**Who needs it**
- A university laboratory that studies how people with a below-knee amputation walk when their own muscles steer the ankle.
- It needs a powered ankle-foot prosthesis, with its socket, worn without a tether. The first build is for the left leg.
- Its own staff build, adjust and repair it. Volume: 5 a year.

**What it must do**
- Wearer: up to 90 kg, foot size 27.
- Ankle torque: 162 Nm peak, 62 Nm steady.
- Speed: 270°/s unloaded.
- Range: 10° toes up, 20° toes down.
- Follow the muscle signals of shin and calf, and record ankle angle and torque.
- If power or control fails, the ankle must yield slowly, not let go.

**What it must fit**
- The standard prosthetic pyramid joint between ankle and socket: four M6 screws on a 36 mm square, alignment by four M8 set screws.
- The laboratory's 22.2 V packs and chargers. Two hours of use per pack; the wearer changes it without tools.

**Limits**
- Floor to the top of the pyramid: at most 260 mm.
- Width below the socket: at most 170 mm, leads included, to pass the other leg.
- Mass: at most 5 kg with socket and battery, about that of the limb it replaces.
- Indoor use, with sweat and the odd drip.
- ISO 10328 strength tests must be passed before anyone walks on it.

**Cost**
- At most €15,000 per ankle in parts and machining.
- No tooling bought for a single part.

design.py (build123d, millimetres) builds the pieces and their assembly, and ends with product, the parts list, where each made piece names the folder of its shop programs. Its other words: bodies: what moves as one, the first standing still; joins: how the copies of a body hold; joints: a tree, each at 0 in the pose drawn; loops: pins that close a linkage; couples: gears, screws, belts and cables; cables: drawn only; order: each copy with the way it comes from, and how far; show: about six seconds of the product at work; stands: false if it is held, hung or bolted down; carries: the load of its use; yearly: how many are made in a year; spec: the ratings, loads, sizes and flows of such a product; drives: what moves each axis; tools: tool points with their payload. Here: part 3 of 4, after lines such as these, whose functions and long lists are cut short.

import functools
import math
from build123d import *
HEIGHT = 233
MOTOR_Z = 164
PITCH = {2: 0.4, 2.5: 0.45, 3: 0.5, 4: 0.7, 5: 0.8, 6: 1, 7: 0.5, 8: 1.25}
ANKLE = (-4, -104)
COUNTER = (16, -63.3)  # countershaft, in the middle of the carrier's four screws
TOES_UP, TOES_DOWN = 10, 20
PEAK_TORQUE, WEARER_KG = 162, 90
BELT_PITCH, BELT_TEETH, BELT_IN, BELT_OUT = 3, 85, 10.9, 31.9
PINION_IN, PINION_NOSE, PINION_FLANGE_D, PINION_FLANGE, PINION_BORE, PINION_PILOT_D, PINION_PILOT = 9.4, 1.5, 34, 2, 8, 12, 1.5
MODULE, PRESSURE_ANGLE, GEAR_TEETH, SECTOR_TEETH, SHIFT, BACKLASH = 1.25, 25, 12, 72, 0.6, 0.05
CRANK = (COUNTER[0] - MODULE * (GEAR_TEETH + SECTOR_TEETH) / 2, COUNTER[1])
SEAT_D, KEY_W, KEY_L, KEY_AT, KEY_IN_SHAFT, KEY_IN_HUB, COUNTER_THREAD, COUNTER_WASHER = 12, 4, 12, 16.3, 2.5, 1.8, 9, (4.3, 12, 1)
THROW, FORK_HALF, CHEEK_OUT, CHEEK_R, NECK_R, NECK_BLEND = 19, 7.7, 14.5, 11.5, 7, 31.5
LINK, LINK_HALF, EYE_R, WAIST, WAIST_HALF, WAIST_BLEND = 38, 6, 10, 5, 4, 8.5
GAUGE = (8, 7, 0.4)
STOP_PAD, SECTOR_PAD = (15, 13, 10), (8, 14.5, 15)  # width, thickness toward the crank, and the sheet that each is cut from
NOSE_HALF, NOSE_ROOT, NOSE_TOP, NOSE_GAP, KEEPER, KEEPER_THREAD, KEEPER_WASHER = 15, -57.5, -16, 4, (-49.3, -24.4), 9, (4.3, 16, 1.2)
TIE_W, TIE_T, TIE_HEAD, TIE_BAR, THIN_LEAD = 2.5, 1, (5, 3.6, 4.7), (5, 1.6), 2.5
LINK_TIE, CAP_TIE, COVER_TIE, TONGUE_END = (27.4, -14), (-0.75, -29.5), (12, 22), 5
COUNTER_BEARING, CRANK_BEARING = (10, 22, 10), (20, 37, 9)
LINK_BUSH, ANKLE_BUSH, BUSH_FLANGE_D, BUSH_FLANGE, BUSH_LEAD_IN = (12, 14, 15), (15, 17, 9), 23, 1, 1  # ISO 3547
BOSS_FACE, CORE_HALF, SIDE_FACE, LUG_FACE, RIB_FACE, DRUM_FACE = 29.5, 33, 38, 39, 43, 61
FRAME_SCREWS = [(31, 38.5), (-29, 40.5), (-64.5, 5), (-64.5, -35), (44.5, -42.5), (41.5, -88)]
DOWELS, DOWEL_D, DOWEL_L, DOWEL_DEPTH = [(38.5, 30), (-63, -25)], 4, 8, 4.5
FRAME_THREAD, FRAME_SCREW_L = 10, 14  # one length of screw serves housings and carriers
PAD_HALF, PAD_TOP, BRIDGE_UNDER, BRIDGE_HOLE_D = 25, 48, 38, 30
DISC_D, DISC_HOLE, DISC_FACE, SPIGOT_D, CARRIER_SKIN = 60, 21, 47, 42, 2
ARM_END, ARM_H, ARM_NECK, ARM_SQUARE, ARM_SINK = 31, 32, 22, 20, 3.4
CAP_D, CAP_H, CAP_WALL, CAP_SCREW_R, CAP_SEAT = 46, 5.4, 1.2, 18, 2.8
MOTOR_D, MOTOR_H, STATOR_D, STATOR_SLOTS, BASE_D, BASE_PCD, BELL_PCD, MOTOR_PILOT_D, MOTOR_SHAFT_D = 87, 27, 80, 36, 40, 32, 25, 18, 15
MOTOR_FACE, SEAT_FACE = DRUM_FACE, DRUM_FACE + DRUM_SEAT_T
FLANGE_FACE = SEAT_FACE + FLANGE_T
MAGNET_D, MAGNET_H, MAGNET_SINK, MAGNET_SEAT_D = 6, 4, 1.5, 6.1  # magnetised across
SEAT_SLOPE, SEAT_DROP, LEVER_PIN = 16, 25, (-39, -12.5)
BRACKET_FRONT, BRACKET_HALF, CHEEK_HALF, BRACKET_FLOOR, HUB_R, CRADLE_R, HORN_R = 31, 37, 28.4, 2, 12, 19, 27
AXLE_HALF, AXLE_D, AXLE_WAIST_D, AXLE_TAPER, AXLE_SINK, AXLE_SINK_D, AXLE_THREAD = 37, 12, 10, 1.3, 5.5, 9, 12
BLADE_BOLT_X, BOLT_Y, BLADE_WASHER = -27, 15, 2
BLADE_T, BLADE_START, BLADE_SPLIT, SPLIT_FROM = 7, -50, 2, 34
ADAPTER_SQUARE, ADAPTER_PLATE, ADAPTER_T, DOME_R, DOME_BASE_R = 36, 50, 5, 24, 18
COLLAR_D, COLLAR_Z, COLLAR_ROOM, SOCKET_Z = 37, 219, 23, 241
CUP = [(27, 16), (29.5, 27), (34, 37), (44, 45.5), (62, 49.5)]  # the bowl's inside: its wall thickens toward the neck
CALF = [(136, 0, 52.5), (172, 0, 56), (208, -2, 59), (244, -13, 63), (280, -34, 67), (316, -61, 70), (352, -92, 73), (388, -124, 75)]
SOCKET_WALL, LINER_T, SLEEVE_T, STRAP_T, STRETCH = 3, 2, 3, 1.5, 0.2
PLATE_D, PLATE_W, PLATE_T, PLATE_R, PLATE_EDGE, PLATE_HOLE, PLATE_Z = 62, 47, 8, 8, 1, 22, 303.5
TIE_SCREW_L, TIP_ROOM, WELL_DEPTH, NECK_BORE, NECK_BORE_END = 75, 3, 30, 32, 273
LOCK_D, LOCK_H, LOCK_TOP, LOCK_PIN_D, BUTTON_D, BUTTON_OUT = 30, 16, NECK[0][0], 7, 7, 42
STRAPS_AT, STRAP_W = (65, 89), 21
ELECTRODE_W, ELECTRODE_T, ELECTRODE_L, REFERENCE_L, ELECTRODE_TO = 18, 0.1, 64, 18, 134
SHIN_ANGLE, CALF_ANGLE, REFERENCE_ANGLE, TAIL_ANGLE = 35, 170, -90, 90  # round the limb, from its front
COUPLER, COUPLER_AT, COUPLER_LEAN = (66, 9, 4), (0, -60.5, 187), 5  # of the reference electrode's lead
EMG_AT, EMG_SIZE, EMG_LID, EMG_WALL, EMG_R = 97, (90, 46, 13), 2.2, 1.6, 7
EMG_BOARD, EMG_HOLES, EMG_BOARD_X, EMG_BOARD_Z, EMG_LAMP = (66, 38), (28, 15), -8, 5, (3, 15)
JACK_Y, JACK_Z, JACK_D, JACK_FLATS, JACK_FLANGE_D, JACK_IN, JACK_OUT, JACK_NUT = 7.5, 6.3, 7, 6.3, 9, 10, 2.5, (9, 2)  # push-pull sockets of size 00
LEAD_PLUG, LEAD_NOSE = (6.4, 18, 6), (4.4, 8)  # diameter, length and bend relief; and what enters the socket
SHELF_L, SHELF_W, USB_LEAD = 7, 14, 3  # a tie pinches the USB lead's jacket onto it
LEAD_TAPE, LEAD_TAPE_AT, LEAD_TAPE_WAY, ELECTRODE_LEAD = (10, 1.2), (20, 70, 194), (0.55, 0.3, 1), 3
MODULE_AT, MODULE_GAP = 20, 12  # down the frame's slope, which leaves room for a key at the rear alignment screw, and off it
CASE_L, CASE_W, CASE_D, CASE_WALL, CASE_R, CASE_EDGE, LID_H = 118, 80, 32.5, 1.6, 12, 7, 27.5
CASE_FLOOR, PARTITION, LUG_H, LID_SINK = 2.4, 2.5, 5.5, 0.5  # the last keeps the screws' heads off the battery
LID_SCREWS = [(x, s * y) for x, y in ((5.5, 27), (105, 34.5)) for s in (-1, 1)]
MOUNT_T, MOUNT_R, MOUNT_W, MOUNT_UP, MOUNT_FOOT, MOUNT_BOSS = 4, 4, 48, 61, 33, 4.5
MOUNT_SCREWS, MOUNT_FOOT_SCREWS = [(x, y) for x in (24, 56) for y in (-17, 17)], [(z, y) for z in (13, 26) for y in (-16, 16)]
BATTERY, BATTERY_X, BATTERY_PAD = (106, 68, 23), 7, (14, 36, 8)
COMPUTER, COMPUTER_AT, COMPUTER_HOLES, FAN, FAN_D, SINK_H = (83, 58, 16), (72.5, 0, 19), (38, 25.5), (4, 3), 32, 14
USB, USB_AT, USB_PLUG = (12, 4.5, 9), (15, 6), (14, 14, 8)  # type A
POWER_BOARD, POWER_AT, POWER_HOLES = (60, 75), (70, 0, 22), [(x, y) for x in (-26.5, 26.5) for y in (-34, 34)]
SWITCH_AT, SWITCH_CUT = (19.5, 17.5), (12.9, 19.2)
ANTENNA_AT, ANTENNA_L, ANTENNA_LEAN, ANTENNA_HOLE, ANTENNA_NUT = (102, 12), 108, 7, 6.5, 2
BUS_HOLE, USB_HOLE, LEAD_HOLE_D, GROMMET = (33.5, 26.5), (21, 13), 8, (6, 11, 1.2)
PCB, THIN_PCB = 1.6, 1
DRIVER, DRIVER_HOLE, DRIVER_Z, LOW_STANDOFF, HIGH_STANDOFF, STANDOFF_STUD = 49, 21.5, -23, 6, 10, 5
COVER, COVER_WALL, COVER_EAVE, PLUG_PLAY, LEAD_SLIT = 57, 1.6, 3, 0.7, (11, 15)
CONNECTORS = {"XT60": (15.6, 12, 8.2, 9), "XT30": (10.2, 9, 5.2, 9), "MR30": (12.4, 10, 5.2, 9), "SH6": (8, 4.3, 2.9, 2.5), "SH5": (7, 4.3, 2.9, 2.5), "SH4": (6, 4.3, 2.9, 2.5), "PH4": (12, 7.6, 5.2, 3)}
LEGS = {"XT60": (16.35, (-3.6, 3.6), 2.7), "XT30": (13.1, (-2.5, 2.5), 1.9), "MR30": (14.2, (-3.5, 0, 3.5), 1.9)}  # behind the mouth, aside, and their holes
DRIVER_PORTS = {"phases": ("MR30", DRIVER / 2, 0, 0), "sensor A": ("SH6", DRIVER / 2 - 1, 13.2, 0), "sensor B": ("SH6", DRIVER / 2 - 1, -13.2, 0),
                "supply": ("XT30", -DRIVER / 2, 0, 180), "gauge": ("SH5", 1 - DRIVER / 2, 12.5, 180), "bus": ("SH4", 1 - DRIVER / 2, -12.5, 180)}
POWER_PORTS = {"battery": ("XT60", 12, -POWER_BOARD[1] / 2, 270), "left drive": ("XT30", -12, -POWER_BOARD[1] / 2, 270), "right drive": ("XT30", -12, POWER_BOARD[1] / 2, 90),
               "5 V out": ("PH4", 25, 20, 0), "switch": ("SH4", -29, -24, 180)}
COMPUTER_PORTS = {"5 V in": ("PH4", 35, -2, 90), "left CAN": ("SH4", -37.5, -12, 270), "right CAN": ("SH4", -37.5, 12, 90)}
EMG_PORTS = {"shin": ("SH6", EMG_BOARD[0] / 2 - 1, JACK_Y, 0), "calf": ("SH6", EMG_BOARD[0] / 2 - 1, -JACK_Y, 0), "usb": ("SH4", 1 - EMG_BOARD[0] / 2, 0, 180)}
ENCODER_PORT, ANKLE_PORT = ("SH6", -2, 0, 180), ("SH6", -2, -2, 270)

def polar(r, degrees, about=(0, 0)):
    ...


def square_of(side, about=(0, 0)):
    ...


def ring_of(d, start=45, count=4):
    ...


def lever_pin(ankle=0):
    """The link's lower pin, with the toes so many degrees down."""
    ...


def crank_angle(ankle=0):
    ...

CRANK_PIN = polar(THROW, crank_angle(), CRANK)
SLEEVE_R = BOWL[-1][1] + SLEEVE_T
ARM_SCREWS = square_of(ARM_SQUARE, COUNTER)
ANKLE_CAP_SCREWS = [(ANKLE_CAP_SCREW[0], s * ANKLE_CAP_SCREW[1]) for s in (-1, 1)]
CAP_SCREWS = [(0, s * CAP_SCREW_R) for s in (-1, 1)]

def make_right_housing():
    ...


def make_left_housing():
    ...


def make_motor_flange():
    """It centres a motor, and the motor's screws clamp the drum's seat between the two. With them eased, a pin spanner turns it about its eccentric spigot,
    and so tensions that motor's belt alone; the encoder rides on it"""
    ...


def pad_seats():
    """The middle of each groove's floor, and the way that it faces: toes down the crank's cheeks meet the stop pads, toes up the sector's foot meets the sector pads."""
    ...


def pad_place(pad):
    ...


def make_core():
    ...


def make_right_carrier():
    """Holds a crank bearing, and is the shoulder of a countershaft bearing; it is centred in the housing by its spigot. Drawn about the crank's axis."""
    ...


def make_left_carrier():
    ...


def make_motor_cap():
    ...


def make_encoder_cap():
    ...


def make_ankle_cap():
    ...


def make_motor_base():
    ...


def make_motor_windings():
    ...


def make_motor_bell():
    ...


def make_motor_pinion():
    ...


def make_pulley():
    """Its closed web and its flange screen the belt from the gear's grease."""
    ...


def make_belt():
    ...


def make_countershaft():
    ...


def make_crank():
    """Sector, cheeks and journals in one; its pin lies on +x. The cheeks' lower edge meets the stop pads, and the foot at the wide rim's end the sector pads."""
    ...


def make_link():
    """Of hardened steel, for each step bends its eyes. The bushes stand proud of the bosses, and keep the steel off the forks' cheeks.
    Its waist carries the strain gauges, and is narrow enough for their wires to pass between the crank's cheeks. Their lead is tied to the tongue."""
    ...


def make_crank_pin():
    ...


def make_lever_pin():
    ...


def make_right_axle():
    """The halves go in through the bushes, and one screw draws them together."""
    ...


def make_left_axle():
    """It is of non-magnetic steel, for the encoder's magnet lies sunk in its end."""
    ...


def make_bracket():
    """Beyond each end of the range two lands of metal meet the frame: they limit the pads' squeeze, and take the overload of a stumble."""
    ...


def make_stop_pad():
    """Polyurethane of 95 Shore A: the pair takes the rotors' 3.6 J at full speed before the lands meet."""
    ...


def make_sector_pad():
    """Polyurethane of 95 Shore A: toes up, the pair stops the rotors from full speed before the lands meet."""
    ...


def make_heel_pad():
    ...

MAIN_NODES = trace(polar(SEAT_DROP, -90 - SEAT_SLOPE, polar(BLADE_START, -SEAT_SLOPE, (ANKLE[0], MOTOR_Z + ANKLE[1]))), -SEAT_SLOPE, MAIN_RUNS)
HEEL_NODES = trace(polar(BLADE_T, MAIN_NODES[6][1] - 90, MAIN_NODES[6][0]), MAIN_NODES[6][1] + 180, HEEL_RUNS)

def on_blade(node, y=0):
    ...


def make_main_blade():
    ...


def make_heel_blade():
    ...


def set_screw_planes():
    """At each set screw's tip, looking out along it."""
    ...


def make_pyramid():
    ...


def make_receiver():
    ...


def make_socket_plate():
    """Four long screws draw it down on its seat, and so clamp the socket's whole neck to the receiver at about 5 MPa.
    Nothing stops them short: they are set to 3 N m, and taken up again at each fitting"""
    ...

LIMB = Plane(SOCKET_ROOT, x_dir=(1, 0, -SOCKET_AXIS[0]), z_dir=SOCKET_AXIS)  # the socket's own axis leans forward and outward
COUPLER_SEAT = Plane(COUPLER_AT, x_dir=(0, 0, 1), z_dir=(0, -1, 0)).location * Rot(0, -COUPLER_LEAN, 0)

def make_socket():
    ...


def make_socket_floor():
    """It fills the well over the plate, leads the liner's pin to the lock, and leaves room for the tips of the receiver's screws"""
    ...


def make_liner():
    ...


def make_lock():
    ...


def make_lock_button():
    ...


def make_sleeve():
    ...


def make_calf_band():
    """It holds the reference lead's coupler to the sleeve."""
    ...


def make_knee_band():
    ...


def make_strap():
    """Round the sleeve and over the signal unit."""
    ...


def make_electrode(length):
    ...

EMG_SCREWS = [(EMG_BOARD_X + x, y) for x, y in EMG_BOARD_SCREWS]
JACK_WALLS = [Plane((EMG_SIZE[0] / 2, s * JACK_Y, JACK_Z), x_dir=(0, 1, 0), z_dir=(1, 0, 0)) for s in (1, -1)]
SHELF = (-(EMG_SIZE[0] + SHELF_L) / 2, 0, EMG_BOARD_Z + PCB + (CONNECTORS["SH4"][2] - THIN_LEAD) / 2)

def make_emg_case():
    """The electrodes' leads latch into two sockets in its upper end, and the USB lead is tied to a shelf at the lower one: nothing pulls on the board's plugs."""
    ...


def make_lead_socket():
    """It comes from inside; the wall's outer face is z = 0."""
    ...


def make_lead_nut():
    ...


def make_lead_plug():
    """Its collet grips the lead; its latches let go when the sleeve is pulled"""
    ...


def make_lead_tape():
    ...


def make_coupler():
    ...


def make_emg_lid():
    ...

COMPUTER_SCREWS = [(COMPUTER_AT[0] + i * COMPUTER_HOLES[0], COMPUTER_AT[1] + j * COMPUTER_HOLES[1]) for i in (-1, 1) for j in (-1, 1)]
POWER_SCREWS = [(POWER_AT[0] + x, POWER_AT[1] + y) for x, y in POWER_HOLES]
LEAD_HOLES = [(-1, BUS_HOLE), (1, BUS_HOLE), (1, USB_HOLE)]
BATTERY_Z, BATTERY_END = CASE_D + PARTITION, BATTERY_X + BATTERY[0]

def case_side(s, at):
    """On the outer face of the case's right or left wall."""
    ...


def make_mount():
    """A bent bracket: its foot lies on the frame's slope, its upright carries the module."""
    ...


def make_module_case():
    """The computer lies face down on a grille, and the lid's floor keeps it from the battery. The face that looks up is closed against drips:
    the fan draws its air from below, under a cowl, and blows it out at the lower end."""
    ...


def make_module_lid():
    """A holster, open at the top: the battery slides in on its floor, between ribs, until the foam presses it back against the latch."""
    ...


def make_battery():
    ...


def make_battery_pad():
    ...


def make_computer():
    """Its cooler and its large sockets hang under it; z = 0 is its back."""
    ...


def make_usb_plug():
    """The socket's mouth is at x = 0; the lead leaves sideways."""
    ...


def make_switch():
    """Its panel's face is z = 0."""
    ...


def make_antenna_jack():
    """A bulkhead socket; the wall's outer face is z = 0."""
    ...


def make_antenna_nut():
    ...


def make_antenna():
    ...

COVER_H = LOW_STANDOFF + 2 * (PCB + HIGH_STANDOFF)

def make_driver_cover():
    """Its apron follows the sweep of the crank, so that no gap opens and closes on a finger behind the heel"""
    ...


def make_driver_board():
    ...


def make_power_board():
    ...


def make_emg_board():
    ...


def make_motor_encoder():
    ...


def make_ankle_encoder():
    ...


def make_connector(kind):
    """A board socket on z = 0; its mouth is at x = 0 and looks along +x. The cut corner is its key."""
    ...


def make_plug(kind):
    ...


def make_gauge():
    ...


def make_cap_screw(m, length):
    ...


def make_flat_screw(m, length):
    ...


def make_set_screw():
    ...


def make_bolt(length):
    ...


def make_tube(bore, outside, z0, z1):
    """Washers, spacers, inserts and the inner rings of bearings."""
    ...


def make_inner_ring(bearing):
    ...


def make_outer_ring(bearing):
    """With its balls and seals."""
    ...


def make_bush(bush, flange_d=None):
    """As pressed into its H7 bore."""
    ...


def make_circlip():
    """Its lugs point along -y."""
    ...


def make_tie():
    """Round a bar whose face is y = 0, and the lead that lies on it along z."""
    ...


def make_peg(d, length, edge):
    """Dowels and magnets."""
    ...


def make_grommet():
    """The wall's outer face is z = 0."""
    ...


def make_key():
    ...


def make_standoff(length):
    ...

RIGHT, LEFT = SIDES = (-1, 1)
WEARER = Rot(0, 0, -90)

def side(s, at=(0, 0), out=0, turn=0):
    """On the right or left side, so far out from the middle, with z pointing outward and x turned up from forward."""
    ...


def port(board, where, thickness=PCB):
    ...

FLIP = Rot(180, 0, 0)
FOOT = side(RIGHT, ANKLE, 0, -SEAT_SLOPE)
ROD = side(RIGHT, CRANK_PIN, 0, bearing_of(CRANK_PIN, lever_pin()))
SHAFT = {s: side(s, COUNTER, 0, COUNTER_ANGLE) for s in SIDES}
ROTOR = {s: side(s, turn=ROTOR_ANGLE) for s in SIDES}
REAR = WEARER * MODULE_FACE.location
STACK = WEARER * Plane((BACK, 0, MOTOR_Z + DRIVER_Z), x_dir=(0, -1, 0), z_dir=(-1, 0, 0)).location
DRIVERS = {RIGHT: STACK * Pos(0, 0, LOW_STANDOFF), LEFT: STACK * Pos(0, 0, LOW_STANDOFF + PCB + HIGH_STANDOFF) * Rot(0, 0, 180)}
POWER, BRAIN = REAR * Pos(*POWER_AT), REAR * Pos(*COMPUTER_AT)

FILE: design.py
USB_MOUTH = BRAIN * Pos(-COMPUTER[0] / 2, USB_AT[0], -USB_AT[1])
SWITCH = REAR * case_side(RIGHT, SWITCH_AT).location * Rot(0, 0, 90)
SOCKET = WEARER * LIMB.location
EMG = SOCKET * Plane((0, SLEEVE_R, EMG_AT), x_dir=(0, 0, 1), z_dir=(0, 1, 0)).location
EMG_PCB = EMG * Pos(EMG_BOARD_X, 0, EMG_BOARD_Z)
JACKS = [EMG * wall.location for wall in JACK_WALLS]
TAPE = SOCKET * Plane(LEAD_TAPE_AT, x_dir=(1, 0, -LEAD_TAPE_WAY[0]), z_dir=LEAD_TAPE_WAY).location
ON_BAND = SOCKET * COUPLER_SEAT
ENCODERS = {s: side(s, out=FLANGE_FACE) for s in SIDES}
ANKLE_CAPS = {s: side(s, ANKLE, LUG_FACE, 90) for s in SIDES}
ANTENNA = REAR * case_side(LEFT, ANTENNA_AT).location
GROMMETS = [REAR * case_side(s, at).location for s, at in LEAD_HOLES]
HEEL_NUTS = [on_blade(MAIN_NODES[5], s * BOLT_Y).location for s in SIDES]
HEEL_BOLTS = [WEARER * place for place in HEEL_NUTS]
SEAT_BOLTS = [FOOT * Pos(BLADE_BOLT_X, -SEAT_DROP - BLADE_T, s * BOLT_Y) * Rot(90, 0, 0) for s in SIDES]
PADS = {pad: [side(RIGHT, out=out) * pad_place(pad) for out in (NOSE_HALF - pad[2], -NOSE_HALF)] for pad in pad_seats()}
ON_TONGUE = Plane((0, 0, 0), x_dir=(0, 0, -1), z_dir=(0, 1, 0)).location
TIES = [ROD * Pos(*LINK_TIE) * ON_TONGUE, ANKLE_CAPS[LEFT] * Pos(*CAP_TIE, CAP_H / 2) * ON_TONGUE,
        *[STACK * Plane((s * COVER_TIE[0], -COVER / 2, COVER_TIE[1]), x_dir=(0, 0, 1), z_dir=(1, 0, 0)).location for s in SIDES], EMG * Plane(SHELF, x_dir=(0, 1, 0), z_dir=(1, 0, 0)).location]
# Every board socket: its name, kind and place, and whether a lead is plugged into it
PORTS = [*[(f"{'right' if s == RIGHT else 'left'} {name}", where[0], port(DRIVERS[s], where), s == LEFT or name not in ("sensor B", "gauge")) for s in SIDES for name, where in DRIVER_PORTS.items()],
         *[(name, where[0], port(POWER, where), True) for name, where in POWER_PORTS.items()],
         *[(name, where[0], port(BRAIN, where, 0), True) for name, where in COMPUTER_PORTS.items()],
         *[(name, where[0], port(EMG_PCB, where), True) for name, where in EMG_PORTS.items()],
         ("right encoder", "SH6", port(ENCODERS[RIGHT], ENCODER_PORT, THIN_PCB), True), ("left encoder", "SH6", port(ENCODERS[LEFT], ENCODER_PORT, THIN_PCB), True),
         ("ankle encoder", "SH6", port(ANKLE_CAPS[LEFT], ANKLE_PORT, THIN_PCB), True)]


def copies(shape, places):
    return [place * shape for place in places]


def at_points(frame, points, z=0, turn=Location()):
    return [frame * Pos(x, y, z) * turn for x, y in points]


def both(points, out, turn=Location()):
    return [side(s, p, out) * turn for s in SIDES for p in points]


def sockets(kind):
    return copies(make_connector(kind), [place for _, k, place, _ in PORTS if k == kind])


def plugs(kind):
    return copies(make_plug(kind), [place for _, k, place, used in PORTS if k == kind and used])


if __name__ == "__main__":
    corners, counter_ends = square_of(2 * DRIVER_HOLE), both([COUNTER], BOSS_FACE + COUNTER_BEARING[2])
    motors, bells = both([(0, 0)], MOTOR_FACE, FLIP), [ROTOR[s] * Pos(0, 0, MOTOR_FACE) * FLIP for s in SIDES]
    eyes = [ROD, ROD * Pos(LINK, 0, 0)]
    assembly = Compound(children=[
        side(RIGHT) * make_core(),  # Core-1
        side(RIGHT) * make_right_housing(),  # Right housing-1
        side(LEFT) * make_left_housing(),  # Left housing-1
        side(RIGHT, CRANK) * make_right_carrier(),  # Right carrier-1
        side(LEFT, CRANK) * make_left_carrier(),  # Left carrier-1
        *copies(make_peg(DOWEL_D, DOWEL_L, 0.4), both(DOWELS, CORE_HALF - DOWEL_DEPTH)),  # Dowel
        *copies(make_cap_screw(3, FRAME_SCREW_L), both(FRAME_SCREWS, SIDE_FACE)),  # Frame screw
        *copies(make_cap_screw(3, FRAME_SCREW_L), both(ARM_SCREWS, DISC_FACE - ARM_SINK)),  # Carrier screw
        *copies(make_motor_base(), motors),  # Motor base
        *copies(make_motor_windings(), motors),  # Motor stator
        *copies(make_motor_bell(), bells),  # Motor rotor
        *copies(make_motor_flange(), both([(0, 0)], SEAT_FACE)),  # Motor flange
        *copies(make_flat_screw(3, 10), both(ring_of(BASE_PCD), FLANGE_FACE)),  # Motor screw
        *copies(make_motor_pinion(), ROTOR.values()),  # Motor pinion
        *copies(make_flat_screw(3, 8), [p for s in SIDES for p in at_points(ROTOR[s], ring_of(BELL_PCD), MOTOR_FACE - MOTOR_H - PINION_FLANGE, FLIP)]),  # Pinion screw
        *copies(make_peg(MAGNET_D, MAGNET_H, 0.2), [*both([(0, 0)], MOTOR_FACE - MAGNET_SINK), side(LEFT, ANKLE, AXLE_HALF - MAGNET_H)]),  # Encoder magnet
        *copies(make_belt(), [side(RIGHT, out=BELT_IN), side(RIGHT, out=-BELT_OUT)]),  # Belt
        SHAFT[RIGHT] * make_countershaft(),  # Countershaft-1
        *copies(make_pulley(), SHAFT.values()),  # Pulley
        *copies(make_key(), [SHAFT[s] * Pos(SEAT_D / 2 - KEY_IN_SHAFT, 0, KEY_AT) * Rot(0, 90, 0) for s in SIDES]),  # Key
        *copies(make_inner_ring(COUNTER_BEARING), both([COUNTER], BOSS_FACE)),  # Countershaft inner ring
        *copies(make_outer_ring(COUNTER_BEARING), both([COUNTER], BOSS_FACE)),  # Countershaft outer ring
        *copies(make_tube(*COUNTER_WASHER[:2], 0, COUNTER_WASHER[2]), counter_ends),  # Countershaft washer
        *copies(make_cap_screw(4, 8), [p * Pos(0, 0, COUNTER_WASHER[2]) for p in counter_ends]),  # Countershaft screw
        side(RIGHT, CRANK, 0, crank_angle()) * make_crank(),  # Crank-1
        *copies(make_inner_ring(CRANK_BEARING), both([CRANK], CORE_HALF)),  # Crank inner ring
        *copies(make_outer_ring(CRANK_BEARING), both([CRANK], CORE_HALF)),  # Crank outer ring
        ROD * make_link(),  # Force link-1
        *copies(make_gauge(), [ROD * Pos(LINK / 2, s * WAIST / 2, 0) * Rot(-s * 90, 0, 0) for s in SIDES]),  # Strain gauge
        *copies(make_bush(LINK_BUSH), [p * Pos(0, 0, -LINK_BUSH[2] / 2) for p in eyes]),  # Link bush
        eyes[0] * make_crank_pin(),  # Crank pin-1
        eyes[1] * make_lever_pin(),  # Lever pin-1
        *copies(make_circlip(), [side(RIGHT, CRANK_PIN, CHEEK_OUT, crank_angle() + 90), side(RIGHT, lever_pin(), CHEEK_HALF, 270)]),  # Circlip
        FOOT * make_bracket(),  # Foot bracket-1
        side(RIGHT, ANKLE) * make_right_axle(),  # Right axle-1
        side(LEFT, ANKLE) * make_left_axle(),  # Left axle-1
        side(RIGHT, ANKLE, AXLE_HALF - AXLE_SINK) * make_cap_screw(5, 40),  # Axle screw-1

        *copies(make_bush(ANKLE_BUSH, BUSH_FLANGE_D), both([ANKLE], BOSS_FACE - BUSH_FLANGE)),  # Ankle bush
        *copies(make_stop_pad(), PADS[STOP_PAD]),  # Stop pad
        *copies(make_sector_pad(), PADS[SECTOR_PAD]),  # Sector pad
        *copies(make_tube(*KEEPER_WASHER[:2], 0, KEEPER_WASHER[2]), both([KEEPER], NOSE_HALF)),  # Keeper washer
        *copies(make_cap_screw(4, 8), both([KEEPER], NOSE_HALF + KEEPER_WASHER[2])),  # Keeper screw
        WEARER * make_main_blade(),  # Main blade-1
        WEARER * make_heel_blade(),  # Heel blade-1
        WEARER * on_blade(HEEL_NODES[7]).location * make_heel_pad(),  # Heel pad-1
        *copies(make_tube(8.4, 16, 0, BLADE_WASHER), SEAT_BOLTS + HEEL_BOLTS),  # Blade washer
        *copies(make_bolt(25), [p * Pos(0, 0, BLADE_WASHER) for p in SEAT_BOLTS]),  # Seat bolt
        *copies(make_bolt(16), [p * Pos(0, 0, BLADE_WASHER) for p in HEEL_BOLTS]),  # Heel bolt
        *copies(make_motor_encoder(), ENCODERS.values()),  # Motor encoder board
        *copies(make_motor_cap(), ENCODERS.values()),  # Motor cap
        ANKLE_CAPS[LEFT] * make_ankle_encoder(),  # Ankle encoder board-1
        ANKLE_CAPS[LEFT] * make_encoder_cap(),  # Encoder cap-1
        ANKLE_CAPS[RIGHT] * make_ankle_cap(),  # Ankle cap-1
        *copies(make_cap_screw(2, 5), both(CAP_SCREWS, FLANGE_FACE + CAP_SEAT)),  # Motor cap screw
        *copies(make_cap_screw(2, 8), [p for s in SIDES for p in at_points(ANKLE_CAPS[s], ANKLE_CAP_SCREWS, CAP_SEAT)]),  # Ankle cap screw
        *copies(make_standoff(LOW_STANDOFF), at_points(STACK, corners)),  # Low standoff
        *copies(make_driver_board(), DRIVERS.values()),  # Driver board
        *copies(make_standoff(HIGH_STANDOFF), [p for s in SIDES for p in at_points(DRIVERS[s], corners, PCB)]),  # High standoff
        STACK * make_driver_cover(),  # Driver cover-1
        *copies(make_cap_screw(2.5, 6), at_points(STACK, corners, COVER_H + COVER_WALL)),  # Cover screw
        *copies(make_tie(), TIES),  # Cable tie
        REAR * make_mount(),  # Module mount-1
        *copies(make_cap_screw(4, 10), [REAR * Pos(MOUNT_T - MODULE_GAP, y, z) * Rot(0, 90, 0) for z, y in MOUNT_FOOT_SCREWS]),  # Mount screw
        REAR * make_module_case(),  # Module case-1
        *copies(make_tube(3, 4, -4, 0), at_points(REAR, MOUNT_SCREWS, 0, FLIP) + at_points(REAR, LID_SCREWS, CASE_D)),  # Case insert
        *copies(make_cap_screw(3, 8), at_points(REAR, MOUNT_SCREWS, -MOUNT_T, FLIP)),  # Case screw
        *copies(make_tube(2.5, 3.5, -4, 0), at_points(REAR, COMPUTER_SCREWS, COMPUTER_AT[2] - PCB) + at_points(REAR, POWER_SCREWS, POWER_AT[2])),  # Small insert
        BRAIN * make_computer(),  # Computer-1
        USB_MOUTH * make_usb_plug(),  # USB plug-1
        POWER * make_power_board(),  # Power board-1
        *copies(make_cap_screw(2.5, 5), at_points(REAR, COMPUTER_SCREWS, COMPUTER_AT[2]) + at_points(REAR, POWER_SCREWS, POWER_AT[2] + PCB)),  # Board screw
        REAR * Pos(BATTERY_X + BATTERY[0] / 2, 0, BATTERY_Z) * make_battery(),  # Battery-1
        REAR * Pos(CASE_WALL, 0, BATTERY_Z + 10) * Rot(0, 90, 0) * make_battery_pad(),  # Battery pad-1
        REAR * make_module_lid(),  # Module lid-1
        *copies(make_flat_screw(3, 8), at_points(REAR, LID_SCREWS, BATTERY_Z - LID_SINK)),  # Lid screw
        SWITCH * make_switch(),  # Main switch-1
        ANTENNA * make_antenna_jack(),  # Antenna jack-1
        ANTENNA * make_antenna_nut(),  # Antenna nut-1
        ANTENNA * Pos(0, 0, ANTENNA_NUT) * Rot(0, 0, ANTENNA_LEAN) * make_antenna(),  # Antenna-1
        *copies(make_grommet(), GROMMETS),  # Grommet
        WEARER * make_pyramid(),  # Pyramid-1
        *copies(make_flat_screw(6, 14), at_points(WEARER, square_of(ADAPTER_SQUARE), MOTOR_Z + PAD_TOP + ADAPTER_T)),  # Pyramid screw
        WEARER * make_receiver(),  # Receiver-1
        *copies(make_set_screw(), [WEARER * p.location * Pos(0, 0, 10) for p in set_screw_planes()]),  # Alignment screw
        *copies(make_flat_screw(6, TIE_SCREW_L), at_points(WEARER, square_of(ADAPTER_SQUARE), SOCKET_Z - ADAPTER_T, FLIP)),  # Receiver screw
        WEARER * Pos(0, 0, PLATE_Z) * make_socket_plate(),  # Socket plate-1
        WEARER * make_socket_floor(),  # Socket floor-1
        WEARER * make_socket(),  # Socket-1
        SOCKET * make_lock(),  # Shuttle lock-1
        SOCKET * Pos(0, 0, LOCK_TOP - LOCK_H / 2) * Rot(90, 0, 0) * make_lock_button(),  # Lock button-1
        SOCKET * make_liner(),  # Liner-1
        *copies(make_electrode(ELECTRODE_L), [SOCKET * Rot(0, 0, a) for a in (SHIN_ANGLE, CALF_ANGLE)]),  # Electrode
        SOCKET * Rot(0, 0, REFERENCE_ANGLE) * make_electrode(REFERENCE_L),  # Reference electrode-1
        SOCKET * make_sleeve(),  # Sleeve-1
        SOCKET * make_calf_band(),  # Calf band-1
        SOCKET * make_knee_band(),  # Knee band-1
        *copies(make_strap(), [SOCKET * Pos(0, 0, z) for z in STRAPS_AT]),  # Strap
        EMG * make_emg_case(),  # Signal case-1
        *copies(make_tube(2, 3, -3, 0), at_points(EMG, EMG_SCREWS, EMG_BOARD_Z)),  # Signal insert
        EMG_PCB * make_emg_board(),  # Signal board-1
        EMG * make_emg_lid(),  # Signal lid-1
        *copies(make_cap_screw(2, 8), at_points(EMG, EMG_SCREWS, EMG_SIZE[2] - 3.4)),  # Signal screw
        *copies(make_lead_socket(), JACKS),  # Lead socket
        *copies(make_lead_nut(), JACKS),  # Lead nut
        *copies(make_lead_plug(), [p * Pos(0, 0, JACK_OUT) for p in JACKS]),  # Lead plug
        TAPE * make_lead_tape(),  # Lead tape-1
        ON_BAND * make_coupler(),  # Reference coupler-1
        *sockets("XT60"),  # XT60 socket
        *sockets("XT30"),  # XT30 socket
        *sockets("MR30"),  # MR30 socket
        *sockets("SH6"),  # SH6 socket
        *sockets("SH5"),  # SH5 socket
        *sockets("SH4"),  # SH4 socket
        *sockets("PH4"),  # PH4 socket
        *plugs("XT60"),  # XT60 plug
        *plugs("XT30"),  # XT30 plug
        *plugs("MR30"),  # MR30 plug
        *plugs("SH6"),  # SH6 plug
        *plugs("SH5"),  # SH5 plug
        *plugs("SH4"),  # SH4 plug
        *plugs("PH4"),  # PH4 plug
    ])


def named(piece, *numbers):
    return [f"{piece}-{n}" for n in numbers]


def each(piece, count):
    return named(piece, *range(1, count + 1))


def thread(male, m, start, end):
    return {"male": male, "d": m, "pitch": PITCH.get(m, 0.7), "from": list(start), "to": list(end)}


def made(folder, material, finish):
    return {"folder": folder, "material": material, "finish": finish}


def bought(name, material, finish, grams, **more):
    return {"bought": name, "material": material, "finish": finish, "grams": grams, **more}


def hinge(name, on, moves, at, y=0, **more):
    return {"name": name, "type": "hinge", "on": on, "moves": moves, "at": spot(WEARER, at[0], y, MOTOR_Z + at[1]), "axis": FROM_LEFT, **more}


def way(place, direction=(0, 0, 1)):
    return [round(v, 5) for v in (place * Pos(*direction)).position - place.position]


def spot(place, x=0, y=0, z=0):
    return [round(v, 3) for v in (place * Pos(x, y, z)).position]


def put(names, direction=None, travel=40, **more):
    return {"put": [names] if isinstance(names, str) else names, **({"from": list(direction), "travel": travel} if direction else {}), **more}


def group(name, *steps):
    return {"group": name, "steps": list(steps)}


def copy_of(name, part="socket"):
    """The copy of a port's socket or plug."""
    kind = next(k for n, k, _, _ in PORTS if n == name)
    alike = [n for n, k, _, used in PORTS if k == kind and (used or part == "socket")]
    return f"{kind} {part}-{alike.index(name) + 1}"


PLACE = {name: place for name, _, place, _ in PORTS}
PLUGGED = [name for name, _, _, used in PORTS if used]
BOARDS = {"Driver board-1": [f"right {name}" for name in DRIVER_PORTS], "Driver board-2": [f"left {name}" for name in DRIVER_PORTS], "Power board-1": list(POWER_PORTS), "Computer-1": list(COMPUTER_PORTS),
          "Signal board-1": list(EMG_PORTS), "Motor encoder board-1": ["right encoder"], "Motor encoder board-2": ["left encoder"], "Ankle encoder board-1": ["ankle encoder"]}


def plug_in(*names):
    return [put(copy_of(name, "plug"), way(PLACE[name], (1, 0, 0)), 20) for name in names if name in PLUGGED]


def fitted(board, direction, travel=40, plugs=None, *more):
    """A board comes with its sockets soldered on; all its plugs, or those named, go in before it is fitted."""
    face, name = way(PLACE[BOARDS[board][0]]), board[:-2] + board[-1]
    return [group(name, put(board), put([copy_of(port) for port in BOARDS[board]], face, 10), *plug_in(*(plugs or BOARDS[board])), *more), put("@" + name, direction, travel)]


def at_plug(name, leaving=True, aside=0):
    kind = next(k for n, k, _, _ in PORTS if n == name)
    return ["shank", spot(PLACE[name], CONNECTORS[kind][3], aside, CONNECTORS[kind][2] / 2), way(PLACE[name], (1 if leaving else -1, 0, 0))]


def via(point, direction, frame=WEARER, body="shank"):
    return [body, spot(frame, *point), way(frame, direction)]


def at_tie(n, sense, body="shank"):
    return via((0, THIN_LEAD / 2, 0), (0, 0, sense), TIES[n - 1], body)


def from_lead_plug(n):
    """Out of its plug, and through the tape."""
    return via((0, 0, JACK_OUT + sum(LEAD_PLUG[1:])), (0, 0, 1), JACKS[n - 1]), *[via(((1.5 - n) * ELECTRODE_LEAD, 0, s * LEAD_TAPE[0] / 2), (0, 0, 1), TAPE) for s in (-1, 1)]


def at_grommet(n):
    return via((0, 0, 0), (0, 0, 1), GROMMETS[n - 1])


def cable(d, *through, finish="black rubber"):
    return {"d": d, "finish": finish, "through": list(through)}


def tail(start, angle, rim_angle=TAIL_ANGLE):
    """An electrode's flat film: from its round lead over the sleeve's rim, and down the inside of the liner."""
    rows = CALF[5::-1]
    points = [Vector(*polar(r - SOCKET_WALL - LINER_T - 0.5, rim_angle + (angle - rim_angle) * k / (len(rows) - 1), (x, 0)), z) for k, (z, x, r) in enumerate(rows)]
    down = [via(tuple(at), tuple((after - before).normalized()), SOCKET) for before, at, after in zip(points[:1] + points, points, points[1:])]
    return cable(ELECTRODE_T, start, *down, via((*polar(CUP[-1][1] - LINER_T - 0.2, angle), ELECTRODE_TO), (0, 0, -1), SOCKET), finish="#c8822d plastic")


def bearing(name, n, direction):
    return put(named(f"{name} outer ring", n) + named(f"{name} inner ring", n), direction, 15)


def bearings(name):
    """Pressed onto their shaft by the inner rings."""
    return [bearing(name, 1, FROM_RIGHT), bearing(name, 2, FROM_LEFT)]


def side_steps(s):
    """One housing with its ankle bush and its motor."""
    n, name, out, inward = (1, "Right", FROM_RIGHT, FROM_LEFT) if s == RIGHT else (2, "Left", FROM_LEFT, FROM_RIGHT)
    four = range(4 * n - 3, 4 * n + 1)
    return [put(f"{name} housing-1"), put(f"Ankle bush-{n}", inward, 12), put(f"Motor flange-{n}", out, 8),
            group(f"{name} motor", put([f"Motor base-{n}", f"Motor stator-{n}", f"Motor rotor-{n}"]), put(f"Encoder magnet-{n}", out, 8), put(f"Motor pinion-{n}", inward, 10), put(named("Pinion screw", *four), inward, 25)),
            put(f"@{name} motor", inward, 40), put(named("Motor screw", *four), out, 15)]


def align(n):
    return put(f"Alignment screw-{n}", way(WEARER * set_screw_planes()[n - 1].location), 12)


def pulley_steps(n, out):
    return [put(f"Key-{n}", way(SHAFT[RIGHT], (1, 0, 0)), 6), put(f"Pulley-{n}", out, 25), bearing("Countershaft", n, out), put(f"Countershaft washer-{n}", out, 5), put(f"Countershaft screw-{n}", out, 12)]


AL, PA12, STEEL = "aluminium 7075-T6", "PA12", "bright steel"
MOTOR = "brushless outrunner motor 87 x 27, 85 KV, 36 slots, 22.2 V, 24 A peak, with rear shaft"
BUSH, BUSH_STEEL = "wrapped composite bush", "mild steel strip with sintered bronze and PTFE lining"
CRANK_NAME, COUNTER_NAME = "ball bearing 6904 2RS, 20 x 37 x 9", "double-row ball bearing 3900 2RS, 10 x 22 x 10, static rating 2.2 kN"
LOCK = "prosthetic shuttle lock with push button"
PUSH_PULL = "keyed self-latching push-pull connector, size 00, 4 poles and screen, 5,000 matings, "
FOOT_NAME = "carbon-fibre prosthetic foot, low profile, size 27, for 90 kg"
FROM_RIGHT, FROM_LEFT, FROM_ABOVE, FROM_BELOW, FROM_BEHIND = [way(WEARER, d) for d in ((0, -1, 0), (0, 1, 0), (0, 0, 1), (0, 0, -1), (-1, 0, 0))]
SHIN_END, CALF_END = via((-16, 98, 652), (-0.1, -1, 0)), via((-34, 100, 646), (-0.1, -1, 0))  # where the round leads meet the electrodes' tails
REFERENCE_END = via((-58, -74, 328), (0, 1, 0), SOCKET)
CONNECTOR_NAMES = {"XT60": ("XT60 two-pole power connector, 60 A", 4), "XT30": ("XT30 two-pole power connector, 30 A", 1.5), "MR30": ("MR30 three-pole motor connector, 30 A", 1.5),
                   "SH6": ("JST SH connector, 6 pins, 1 A", 0.2), "SH5": ("JST SH connector, 5 pins, 1 A", 0.2), "SH4": ("JST SH connector, 4 pins, 1 A", 0.2),
                   "PH4": ("JST PH connector, 4 pins, 2 A a pin", 0.2)}
SHANK = [*[f"{piece}-1" for piece in (
    "Core", "Right housing", "Left housing", "Right carrier", "Left carrier", "Ankle encoder board", "Encoder cap", "Ankle cap", "Driver cover", "Module mount",
    "Module case", "Computer", "USB plug", "Power board", "Battery", "Battery pad", "Module lid", "Main switch", "Antenna jack", "Antenna nut", "Antenna", "Pyramid", "Receiver", "Socket", "Socket plate", "Socket floor", "Shuttle lock",
    "Lock button", "Liner", "Reference electrode", "Sleeve", "Calf band", "Knee band", "Signal case", "Signal board", "Signal lid", "Lead tape", "Reference coupler")],
    *[copy for count, pieces in (
        (2, ("Motor base", "Motor stator", "Motor flange", "Belt", "Stop pad", "Sector pad", "Keeper washer", "Keeper screw", "Countershaft outer ring", "Crank outer ring", "Ankle bush", "Motor encoder board", "Motor cap", "Driver board",
             "Electrode", "Strap", "Lead socket", "Lead nut", "Lead plug")),
        (4, ("Dowel", "Motor cap screw", "Ankle cap screw", "Low standoff", "Cover screw", "Mount screw", "Case screw", "Lid screw", "Pyramid screw", "Alignment screw", "Receiver screw",
             "Signal insert", "Signal screw")),
        (3, ("Grommet",)), (8, ("Carrier screw", "Motor screw", "High standoff", "Board screw", "Case insert", "Small insert")), (12, ("Frame screw",)))
      for piece in pieces for copy in each(piece, count)],
    *named("Cable tie", 2, 3, 4, 5), *[copy_of(name) for name in PLACE], *[copy_of(name, "plug") for name in PLUGGED]]

product = {
    "name": "Powered ankle-foot prosthesis",
    "yearly": 5,
    "pieces": {
        "Core": made("core", AL, "aluminium"),
        "Right housing": made("right_housing", AL, "aluminium"),
        "Left housing": made("left_housing", AL, "aluminium"),
        "Right carrier": made("right_carrier", AL, "aluminium"),
        "Left carrier": made("left_carrier", AL, "aluminium"),
        "Motor pinion": made("motor_pinion", AL, "aluminium"),
        "Pulley": made("pulley", AL, "aluminium"),
        "Motor flange": made("motor_flange", AL, "aluminium"),
        "Countershaft": made("countershaft", "case-hardening steel 16MnCr5", "blackened steel"),
        "Crank": made("crank", "case-hardening steel 16MnCr5", "blackened steel"),
        "Force link": made("link", "alloy steel 42CrMo4", "blackened steel"),
        "Crank pin": made("crank_pin", "stainless steel 420", "stainless steel"),
        "Lever pin": made("lever_pin", "stainless steel 420", "stainless steel"),
        "Right axle": made("right_axle", "stainless steel 303", "stainless steel"),
        "Left axle": made("left_axle", "stainless steel 303", "stainless steel"),
        "Foot bracket": made("bracket", AL, "aluminium"),
        "Stop pad": made("stop_pad", "TPU", "black rubber"),
        "Sector pad": made("sector_pad", "TPU", "black rubber"),
        "Heel pad": made("heel_pad", "rubber", "black rubber"),
        "Battery pad": made("battery_pad", "foam", "dark grey plastic"),
        "Motor cap": made("motor_cap", PA12, "black plastic"),
        "Encoder cap": made("encoder_cap", PA12, "#8c8c8c plastic"),
        "Ankle cap": made("ankle_cap", PA12, "#8c8c8c plastic"),
        "Driver cover": made("driver_cover", PA12, "black plastic"),
        "Module mount": made("mount", "aluminium 5052-H32", "black anodised"),
        "Module case": made("module_case", PA12, "black plastic"),
        "Module lid": made("module_lid", PA12, "black plastic"),
        "Socket plate": made("socket_plate", AL, "aluminium"),
        "Socket floor": made("socket_floor", PA12, "#dccb94 plastic"),
        "Socket": made("socket", PA12, "#dccb94 plastic"),
        "Signal case": made("emg_case", PA12, "#b4b4b4 plastic"),
        "Signal lid": made("emg_lid", PA12, "#b4b4b4 plastic"),
        "Driver board": made("driver_board", "FR4", "green plastic"),
        "Power board": made("power_board", "FR4", "green plastic"),
        "Signal board": made("emg_board", "FR4", "green plastic"),
        "Motor encoder board": made("motor_encoder", "FR4", "green plastic"),
        "Ankle encoder board": made("ankle_encoder", "FR4", "green plastic"),
        "Motor base": bought(MOTOR, "aluminium", "black anodised", 42, threads=[thread(False, 3, (x, y, 0), (x, y, 7)) for x, y in ring_of(BASE_PCD)]),
        "Motor stator": bought(MOTOR, "copper on silicon steel", "copper", 118),
        "Motor rotor": bought(MOTOR, "aluminium and steel", "black anodised", 83, threads=[thread(False, 3, (x, y, MOTOR_H), (x, y, MOTOR_H - 6.8)) for x, y in ring_of(BELL_PCD)]),
        "Belt": bought("timing belt GT3, round-tooth 3 mm, cut 21 wide from a sleeve, endless, 255 long, 85 teeth", "rubber", "black rubber", 12.6, flexible=True),
        "Countershaft inner ring": bought(COUNTER_NAME, "bearing steel 100Cr6", STEEL, 4),
        "Countershaft outer ring": bought(COUNTER_NAME, "bearing steel 100Cr6", STEEL, 11),
        "Crank inner ring": bought(CRANK_NAME, "bearing steel 100Cr6", STEEL, 12),
        "Crank outer ring": bought(CRANK_NAME, "bearing steel 100Cr6", STEEL, 24),
        "Ankle bush": bought(f"flanged {BUSH} 15 x 17 x 9, flange 23", BUSH_STEEL, "tin-plated steel", 4.8),
        "Link bush": bought("dry plain bush 12 x 14 x 15, of insulating bearing-grade PEEK with PTFE, 100 MPa", "PEEK", "#c8b48c plastic", 0.9),
        "Circlip": bought("shaft circlip DIN 471 10 x 1, groove 9.6 x 1.1", "spring steel", "blackened spring steel", 0.4),
        "Countershaft washer": bought("large washer ISO7093 M4, 12 x 1", "mild steel", "zinc steel", 0.8),
        "Keeper washer": bought("large or penny washer M4, 16 x 1.2, zinc steel", "mild steel", "zinc steel", 1.8),
        "Cable tie": bought("cable tie 2.5 x 100, nylon, 80 N", "PA6", "black plastic", 0.3, flexible=True),
        "Key": bought("parallel key DIN6885 A 4 x 4 x 12, steel C45", "steel C45", STEEL, 1.4),
        "Encoder magnet": {"bought": "MAGNET 6x4"},
        "Strain gauge": bought("foil strain gauge, half bridge, 350 ohm, with solder tabs, sealed under a polyurethane coat", "polyimide", "#c8822d plastic", 0.1),
        "Main blade": bought(FOOT_NAME + ", main blade", "carbon-epoxy", "#1c1a1a paint", 137),
        "Heel blade": bought(FOOT_NAME + ", heel blade with two nuts", "carbon-epoxy", "#1c1a1a paint", 95,
                             threads=[thread(False, 8, spot(p, 0, 0, -BLADE_T), spot(p, 0, 0, -2 * BLADE_T)) for p in HEEL_NUTS]),
        "Blade washer": bought("stainless washer 8.4 x 16 x 2", "stainless steel", "stainless steel", 2.3),
        "Grommet": bought("rubber grommet for an 8 hole in a 1.6 wall, bore 6", "rubber", "black rubber", 0.3),
        "Pyramid": bought("prosthetic pyramid adapter, four holes on 36 mm", "titanium", "stainless steel", 55),
        "Receiver": bought("prosthetic pyramid receiver, four holes on 36 mm", "titanium", "stainless steel", 75,
                           threads=[thread(False, 8, spot(p.location, 0, 0, 3), spot(p.location, 0, 0, 11)) for p in set_screw_planes()]),
        "Shuttle lock": bought(LOCK, "PA6", "black plastic", 35, threads=[thread(False, 4, (0, -LOCK_D / 2, LOCK_TOP - LOCK_H / 2), (0, -7, LOCK_TOP - LOCK_H / 2))]),
        "Lock button": bought("release button of the shuttle lock, M4", "aluminium", "black anodised", 3, threads=[thread(True, 4, (0, 0, LOCK_D / 2 + 0.5), (0, 0, 9))]),
        "Liner": bought("prosthetic locking liner with its pin", "polyurethane rubber", "#55555a rubber", 220),
        "Electrode": bought("flexible bipolar skin electrode, 18 wide, with a flat film tail", "polyimide", "#c8822d plastic", 0.3, flexible=True),
        "Reference electrode": bought("flexible reference skin electrode, 18 wide, with a flat film tail", "polyimide", "#c8822d plastic", 0.1, flexible=True),
        "Lead socket": bought(PUSH_PULL + "panel socket M7 x 0.5", "brass", "chrome", 2.2, threads=[thread(True, JACK_D, (0, 0, 0), (0, 0, JACK_OUT))]),
        "Lead nut": bought("panel nut M7 x 0.5, 9 across flats", "brass", "chrome", 0.5, threads=[thread(False, JACK_D, (0, 0, 0), (0, 0, JACK_NUT[1]))]),
        "Lead plug": bought(PUSH_PULL + "cable plug with collet and bend relief", "brass", "black anodised", 3.5),
        "Lead tape": bought("cloth tape, 10 wide, wound round both leads", "fabric", "#eeeae4 rubber", 0.2, flexible=True),
        "Reference coupler": bought("touch-proof in-line lead connector DIN 42802, 1.5 mm, plug and socket", "PP", "#3cb48c plastic", 2),
        "Sleeve": bought("prosthetic suspension sleeve, neoprene", "foam", "#121014 rubber", 110),
        "Calf band": bought("self-adhering elastic bandage, 50 wide", "fabric", "#b5adaa rubber", 8, flexible=True),
        "Knee band": bought("self-adhering elastic bandage, 30 wide", "fabric", "#ddd5d0 rubber", 5, flexible=True),
        "Strap": bought("elastic hook-and-loop strap, 21 wide", "fabric", "#2c2a2b rubber", 6, flexible=True),
        "Battery": bought("hard-cased lithium-polymer pack, 6 cells, 22.2 V 2.2 Ah, 60 A, with a balancing protection board and its thermistor, and an XT60 lead", "lithium-polymer", "#16161a plastic", 330),
        "Computer": bought("single-board computer 83 x 58 with fan cooler, Wi-Fi, USB and two CAN ports, 5 V, 6 W at work and 4 A peak", "FR4", "#20242c plastic", 60),
        "USB plug": bought("right-angle USB type A plug, moulded on its lead", "PVC", "black plastic", 3),
        "Main switch": bought("snap-in rocker switch 21 x 15, on-off, 6 A 30 V", "PA6", "#a01818 plastic", 4),
        "Antenna jack": bought("RP-SMA bulkhead jack with its coaxial lead", "brass", "brass", 3, threads=[thread(True, 6.35, (0, 0, 0), (0, 0, ANTENNA_NUT + 5))]),
        "Antenna nut": bought("SMA panel nut 1/4-36, 8 across flats", "brass", "brass", 0.4, threads=[thread(False, 6.35, (0, 0, 0), (0, 0, ANTENNA_NUT))]),
        "Antenna": bought("2.4 GHz rod antenna, right-angle, RP-SMA", "TPE", "black plastic", 9, threads=[thread(False, 6.35, (0, 0, 0), (0, 0, 5.6))]),
        **{f"{kind} {part}": bought(f"{name}, {what}", "PA6", "black plastic" if kind in LEGS else "#e6e0d0 plastic", grams)
           for kind, (name, grams) in CONNECTOR_NAMES.items() for part, what in (("socket", "right-angle board socket"), ("plug", "keyed cable plug"))},
        **{name: bought(f"male-female hexagon standoff M2.5 x {length} + 5, 5 across flats, aluminium", "aluminium", "aluminium", 0.06 * length,
                        threads=[thread(True, 2.5, (0, 0, 0), (0, 0, -STANDOFF_STUD)), thread(False, 2.5, (0, 0, length), (0, 0, length - STANDOFF_STUD))])
           for name, length in (("Low standoff", LOW_STANDOFF), ("High standoff", HIGH_STANDOFF))},
        **{name: {"bought": size} for name, size in {
            "Dowel": "ISO2338 4x8", "Frame screw": f"ISO4762 M3x{FRAME_SCREW_L}", "Carrier screw": f"ISO4762 M3x{FRAME_SCREW_L}", "Motor screw": "ISO10642 M3x10", "Pinion screw": "ISO10642 M3x8", "Keeper screw": "ISO4762 M4x8",
            "Countershaft screw": "ISO4762 M4x8", "Axle screw": "ISO4762 M5x40", "Seat bolt": "ISO4017 M8x25", "Heel bolt": "ISO4017 M8x16", "Motor cap screw": "ISO4762 M2x5", "Ankle cap screw": "ISO4762 M2x8", "Cover screw": "ISO4762 M2.5x6",
            "Mount screw": "ISO4762 M4x10", "Case insert": "INSERT M3x4", "Case screw": "ISO4762 M3x8", "Small insert": "INSERT M2.5x4", "Board screw": "ISO4762 M2.5x5", "Lid screw": "ISO10642 M3x8",
            "Pyramid screw": "ISO10642 M6x14", "Alignment screw": "ISO4026 M8x10", "Receiver screw": f"ISO10642 M6x{TIE_SCREW_L}", "Signal insert": "INSERT M2x3", "Signal screw": "ISO4762 M2x8"}.items()},
    },
    "bodies": {
        "foot": ["Foot bracket-1", "Right axle-1", "Left axle-1", "Axle screw-1", "Lever pin-1", "Circlip-2", "Encoder magnet-3", "Main blade-1", "Heel blade-1", "Heel pad-1",
                 *each("Blade washer", 4), *each("Seat bolt", 2), *each("Heel bolt", 2)],
        "shank": SHANK,
        "crank": ["Crank-1", "Crank pin-1", "Circlip-1", *each("Crank inner ring", 2)],
        "link": ["Force link-1", "Cable tie-1", *each("Link bush", 2), *each("Strain gauge", 2)],
        "countershaft": ["Countershaft-1", *[copy for piece in ("Pulley", "Key", "Countershaft inner ring", "Countershaft washer", "Countershaft screw") for copy in each(piece, 2)]],
        **{f"{name} rotor": [f"Motor rotor-{n}", f"Motor pinion-{n}", f"Encoder magnet-{n}", *named("Pinion screw", *range(4 * n - 3, 4 * n + 1))] for n, name in ((1, "right"), (2, "left"))},
    },
    # Every screw that goes into metal, but for those of the printed caps, covers and boards, is set with medium threadlocker. The spur teeth are phosphated, and brushed
    # with a tacky molybdenum disulphide grease for open gears, which the pulleys' closed webs keep from the belts; the bushes run dry
    "joins": [
        *[[dowel, "Core-1", "press"] for dowel in each("Dowel", 4)],
        *[join for n, name in ((1, "Right"), (2, "Left")) for join in (
            [f"Ankle bush-{n}", f"{name} housing-1", "press"], [f"{name} axle-1", "Foot bracket-1", "press"], [f"Crank inner ring-{n}", "Crank-1", "press"], [f"Link bush-{n}", "Force link-1", "press"],
            [f"Strain gauge-{n}", "Force link-1", "glue"], [f"Encoder magnet-{n}", f"Motor rotor-{n}", "glue"],
            [f"Key-{n}", "Countershaft-1", "press"], [f"Strap-{n}", "Sleeve-1", "tie"], [f"Strap-{n}", "Signal lid-1", "tie"])],
        ["Crank pin-1", "Crank-1", "press"], ["Lever pin-1", "Foot bracket-1", "press"], ["Circlip-1", "Crank pin-1", "snap"], ["Circlip-2", "Lever pin-1", "snap"], ["Encoder magnet-3", "Left axle-1", "glue"],
        *[[tie, piece, "tie"] for tie, piece in zip(each("Cable tie", 5), ("Force link-1", "Encoder cap-1", "Driver cover-1", "Driver cover-1", "Signal case-1"))],
        ["Socket floor-1", "Socket plate-1", "glue"], ["Heel pad-1", "Heel blade-1", "glue"], ["Battery pad-1", "Module lid-1", "glue"],
        # The inserts are knurled, and are melted in with a hot tip
        *[[insert, "Module case-1", "press"] for insert in each("Case insert", 8) + each("Small insert", 8)], *[[insert, "Signal case-1", "press"] for insert in each("Signal insert", 4)],
        *[[piece, "Module case-1", "snap"] for piece in ("Main switch-1", *each("Grommet", 3))], ["Battery-1", "Module lid-1", "snap"], ["USB plug-1", "Computer-1", "press"],
        ["Shuttle lock-1", "Socket-1", "glue"], ["Calf band-1", "Sleeve-1", "tie"], ["Calf band-1", "Reference coupler-1", "tie"], ["Knee band-1", "Sleeve-1", "tie"],
        *[[f"Lead plug-{n}", f"Lead socket-{n}", "press"] for n in (1, 2)],
        ["Liner-1", "Shuttle lock-1", "press"],  # the liner's ribbed pin clicks into the lock's pawl, and the button frees it
        ["Sleeve-1", "Socket-1", "press"],  # it holds by its own stretch
        *[[electrode, "Liner-1", "glue"] for electrode in (*each("Electrode", 2), "Reference electrode-1")],  # they stick to the wearer's skin, under the liner
        *[[copy_of(name), board, "solder"] for board, names in BOARDS.items() for name in names],
        *[[copy_of(name, "plug"), copy_of(name), "press"] for name in PLUGGED],
    ],
    "joints": [
        hinge("ankle", "foot", "shank", ANKLE, axis=FROM_RIGHT, range=[-TOES_UP, TOES_DOWN]),
        hinge("crank", "shank", "crank", CRANK),
        hinge("link", "crank", "link", CRANK_PIN),
        hinge("countershaft", "shank", "countershaft", COUNTER),
        *[hinge(f"{name} rotor", "shank", f"{name} rotor", (0, 0), s * (MOTOR_FACE - MOTOR_H / 2)) for s, name in zip(SIDES, ("right", "left"))],
    ],
    "loops": [{"between": ["link", "foot"], "at": spot(ROD, LINK), "axis": FROM_LEFT}],
    "couples": [
        {"follows": "countershaft", "drive": "crank", "ratio": -SECTOR_TEETH / GEAR_TEETH, "between": ["Countershaft-1", "Crank-1"]},
        *[{"follows": f"{name} rotor", "drive": "countershaft", "between": [f"Motor pinion-{n}", f"Pulley-{n}"], "belt": f"Belt-{n}"} for n, name in ((1, "right"), (2, "left"))],
    ],
    "drives": [{"joint": "ankle", "by": ["Motor stator-1", "Motor rotor-1"], "rated": 62, "peak": PEAK_TORQUE, "speed": 270}],
    "tools": [{"on": "Pyramid-1", "at": [0, 0, HEIGHT], "payload_kg": WEARER_KG}],
    "stands": False,  # it is worn, and the wearer holds it up

    # Rails. 22.2 V, 49 A peak: battery (60 A), XT60, power board (six transistors that the main switch turns off, which cuts the drives), then for each driver
    #   a 30 A fuse, an XT30 and a thick loop of its own, 24 A peak. 5 V, 4 A peak: the power board's converter, PH lead, computer; from its USB 0.1 A to the signal unit.
    #   3.3 V, 0.2 A: each driver's own regulator, for its controller, encoders and gauge bridge. The battery comes out without tools, and is charged through its XT60.
    # Right motor, 24 A peak: right driver, MR30 lead. Its encoder: right driver, sensor A. Left motor: left driver, MR30 lead. Its encoder: left driver, sensor B.
    # Ankle encoder: left driver, sensor A. Strain gauges: left driver's bridge amplifier, by a screened lead and the only five-pole plug. Drivers: CAN from the computer, one to each side.
    # Electrodes and their reference: signal unit, the two loops at the knee, then flat tails. Antenna: computer, coaxial lead. There is no fan but the computer's own.
    # There is no holding brake: without power or the computer's RUN, on a fault, or when its controller stalls, each driver turns its bridge off,
    #   then shorts its motor's windings and stays so; the ankle sinks to its stop, damped.
    # Leads are tied behind the grommets
    "cables": [
        *[cable(3.5, via((BATTERY_END, -14 - 4 * k, BATTERY_Z + 12), (1, 0, 0), REAR), via((132 - 4 * k, -38, 44), (0, -1, -0.25), REAR), via((102, -73 + 4 * k, 32), (-1, -0.15, -0.2), REAR),
                at_plug("battery", False, 7.2 * k - 3.6), finish=colour) for k, colour in enumerate(("black rubber", "#5a1414 rubber"))],
        cable(1.5, at_plug("switch"), via((27, -15, 23), (-0.8, 0.6, -0.2), REAR), via((3.5, 0, -17), (0, 0, 1), SWITCH), finish="red rubber"),
        cable(2.5, at_plug("5 V out"), at_plug("5 V in", False), finish="red rubber"),
        *[cable(5, at_plug(f"{name} drive"), via((-122, s * 69, 223), (-0.5, s * 0.2, -0.8)), via((-129, s * 68, 194), (0.15, -s * 0.1, -1)), via((-111, s * 63, 163), (0.7, -s * 0.1, -0.8)), at_plug(f"{name} supply", False))
          for s, name in ((RIGHT, "left"), (LEFT, "right"))],
        cable(3.5, via((-36, -54, 153), (-0.6, -0.8, -0.1)), via((-58, -63, 147), (-1, 0.1, -0.25)), at_plug("right phases", False)),
        cable(3.5, via((-36, 54, 153), (-0.6, 0.8, -0.1)), via((-66, 63, 147), (-1, -0.1, -0.2)), at_plug("left phases", False)),
        cable(3, at_plug("right encoder"), via((-27, -68, MOTOR_Z), (-1, 0, 0)), via((-62, -58, 160), (-1, 0.6, -0.2)), at_plug("right sensor A", False)),
        cable(3, at_plug("left encoder"), via((-27, 68, MOTOR_Z), (-1, 0, 0)), via((-70, 58, 160), (-1, -0.6, -0.2)), at_plug("left sensor B", False)),
        cable(THIN_LEAD, at_plug("ankle encoder"), at_tie(2, -1), via((-74, 36, 64), (-1, -0.4, 0.4)), via((-92, 5, 92), (0, -0.5, 1)), at_tie(3, -1), via((-89, 43, 119.5), (0, 0, 1)), at_plug("left sensor A", False)),
        cable(THIN_LEAD, via((LINK / 2 + 3, -WAIST / 2 - GAUGE[2], 0), (0.7, -0.7, 0), ROD, "link"), at_tie(1, -1, "link"), via((-104, -1, 82), (0, 0.2, 1)), at_tie(4, 1), via((-89, -43, 120), (0, 0, 1)),
              at_plug("left gauge", False)),
        cable(0.6, via((LINK / 2, WAIST / 2 + GAUGE[2], 2), (0, 0.3, 1), ROD, "link"), via((LINK / 2, 0, WAIST_HALF + 1.8), (0, -1, 0), ROD, "link"), via((LINK / 2, -WAIST / 2 - GAUGE[2], 2), (0, 0.3, -1), ROD, "link"),
              finish="red rubber"),
        cable(2, at_plug("left CAN"), at_grommet(1), via((-93, -53, 200), (0, 0, -1)), via((-86, -44, 166), (0, 0.4, -1)), at_plug("left bus", False)),
        cable(2, at_plug("right CAN"), at_grommet(2), via((-85, 53, 197), (0.3, 0, -1)), via((-71, 41, 146), (0, 0, -1)), at_plug("right bus", False)),
        cable(USB_LEAD, via((USB_HOLE[0], USB_AT[0] + USB_PLUG[1] / 2, USB_HOLE[1]), (0, 1, 0), REAR), at_grommet(3), via((-60, 58, 233), (0.7, 0.1, 0.8)), via((-6, 66, 286), (0.6, 0.2, 1)), at_tie(5, 1), at_plug("usb", False)),
        cable(1.2, via((0, 0, -CASE_WALL - 6), (0, 0, -1), ANTENNA), via((ANTENNA_AT[0], 22, COMPUTER_AT[2] - PCB), (0, 0, 1), REAR)),
        *[cable(1.5, at_plug(name), via((0, 0, -EMG_WALL - JACK_IN), (0, 0, 1), jack)) for name, jack in zip(("shin", "calf"), JACKS)],
        cable(ELECTRODE_LEAD, *from_lead_plug(1), via((92, 124, 545), (-0.1, 0, 1)), via((20, 118, 610), (-0.8, -0.1, 0.6)), SHIN_END),
        cable(ELECTRODE_LEAD, *from_lead_plug(2), via((64, 118, 548), (0, 0.1, 1)), via((8, 116, 604), (-0.8, -0.1, 0.6)), CALF_END),
        cable(1.5, from_lead_plug(2)[0], *[via((*polar(r, angle), z), (*polar(1, angle + 90), rise), SOCKET) for r, angle, z, rise in ((62.5, 110, 178, 0), (60, 145, 156, -0.5), (57.2, 195, 143, 0), (57.2, 250, 143, 0))],
              via((-COUPLER[0] / 2, 0, COUPLER[2] / 2), (1, 0, 0), ON_BAND)),
        cable(1.5, via((COUPLER[0] / 2, 0, COUPLER[2] / 2), (1, 0, 0), ON_BAND), via((-4, -67, 253), (-0.4, -0.1, 1), SOCKET), via((-32, -72, 298), (-0.6, -0.1, 1), SOCKET), REFERENCE_END, finish="grey rubber"),
        tail(SHIN_END, SHIN_ANGLE), tail(REFERENCE_END, REFERENCE_ANGLE, REFERENCE_ANGLE), tail(CALF_END, CALF_ANGLE),
    ],
    # The ankle is built up on its right housing. The belts go on slack, with the motors turned down; once both sides are closed, each is tensioned by its own flange
    "order": [
        *side_steps(RIGHT), put("Right carrier-1", FROM_RIGHT, 30), put(named("Carrier screw", 1, 2, 3, 4), FROM_RIGHT, 25),
        group("countershaft", put("Countershaft-1"), *pulley_steps(1, FROM_RIGHT), put("Belt-1", FROM_RIGHT, 30)), put("@countershaft", FROM_LEFT, 30),
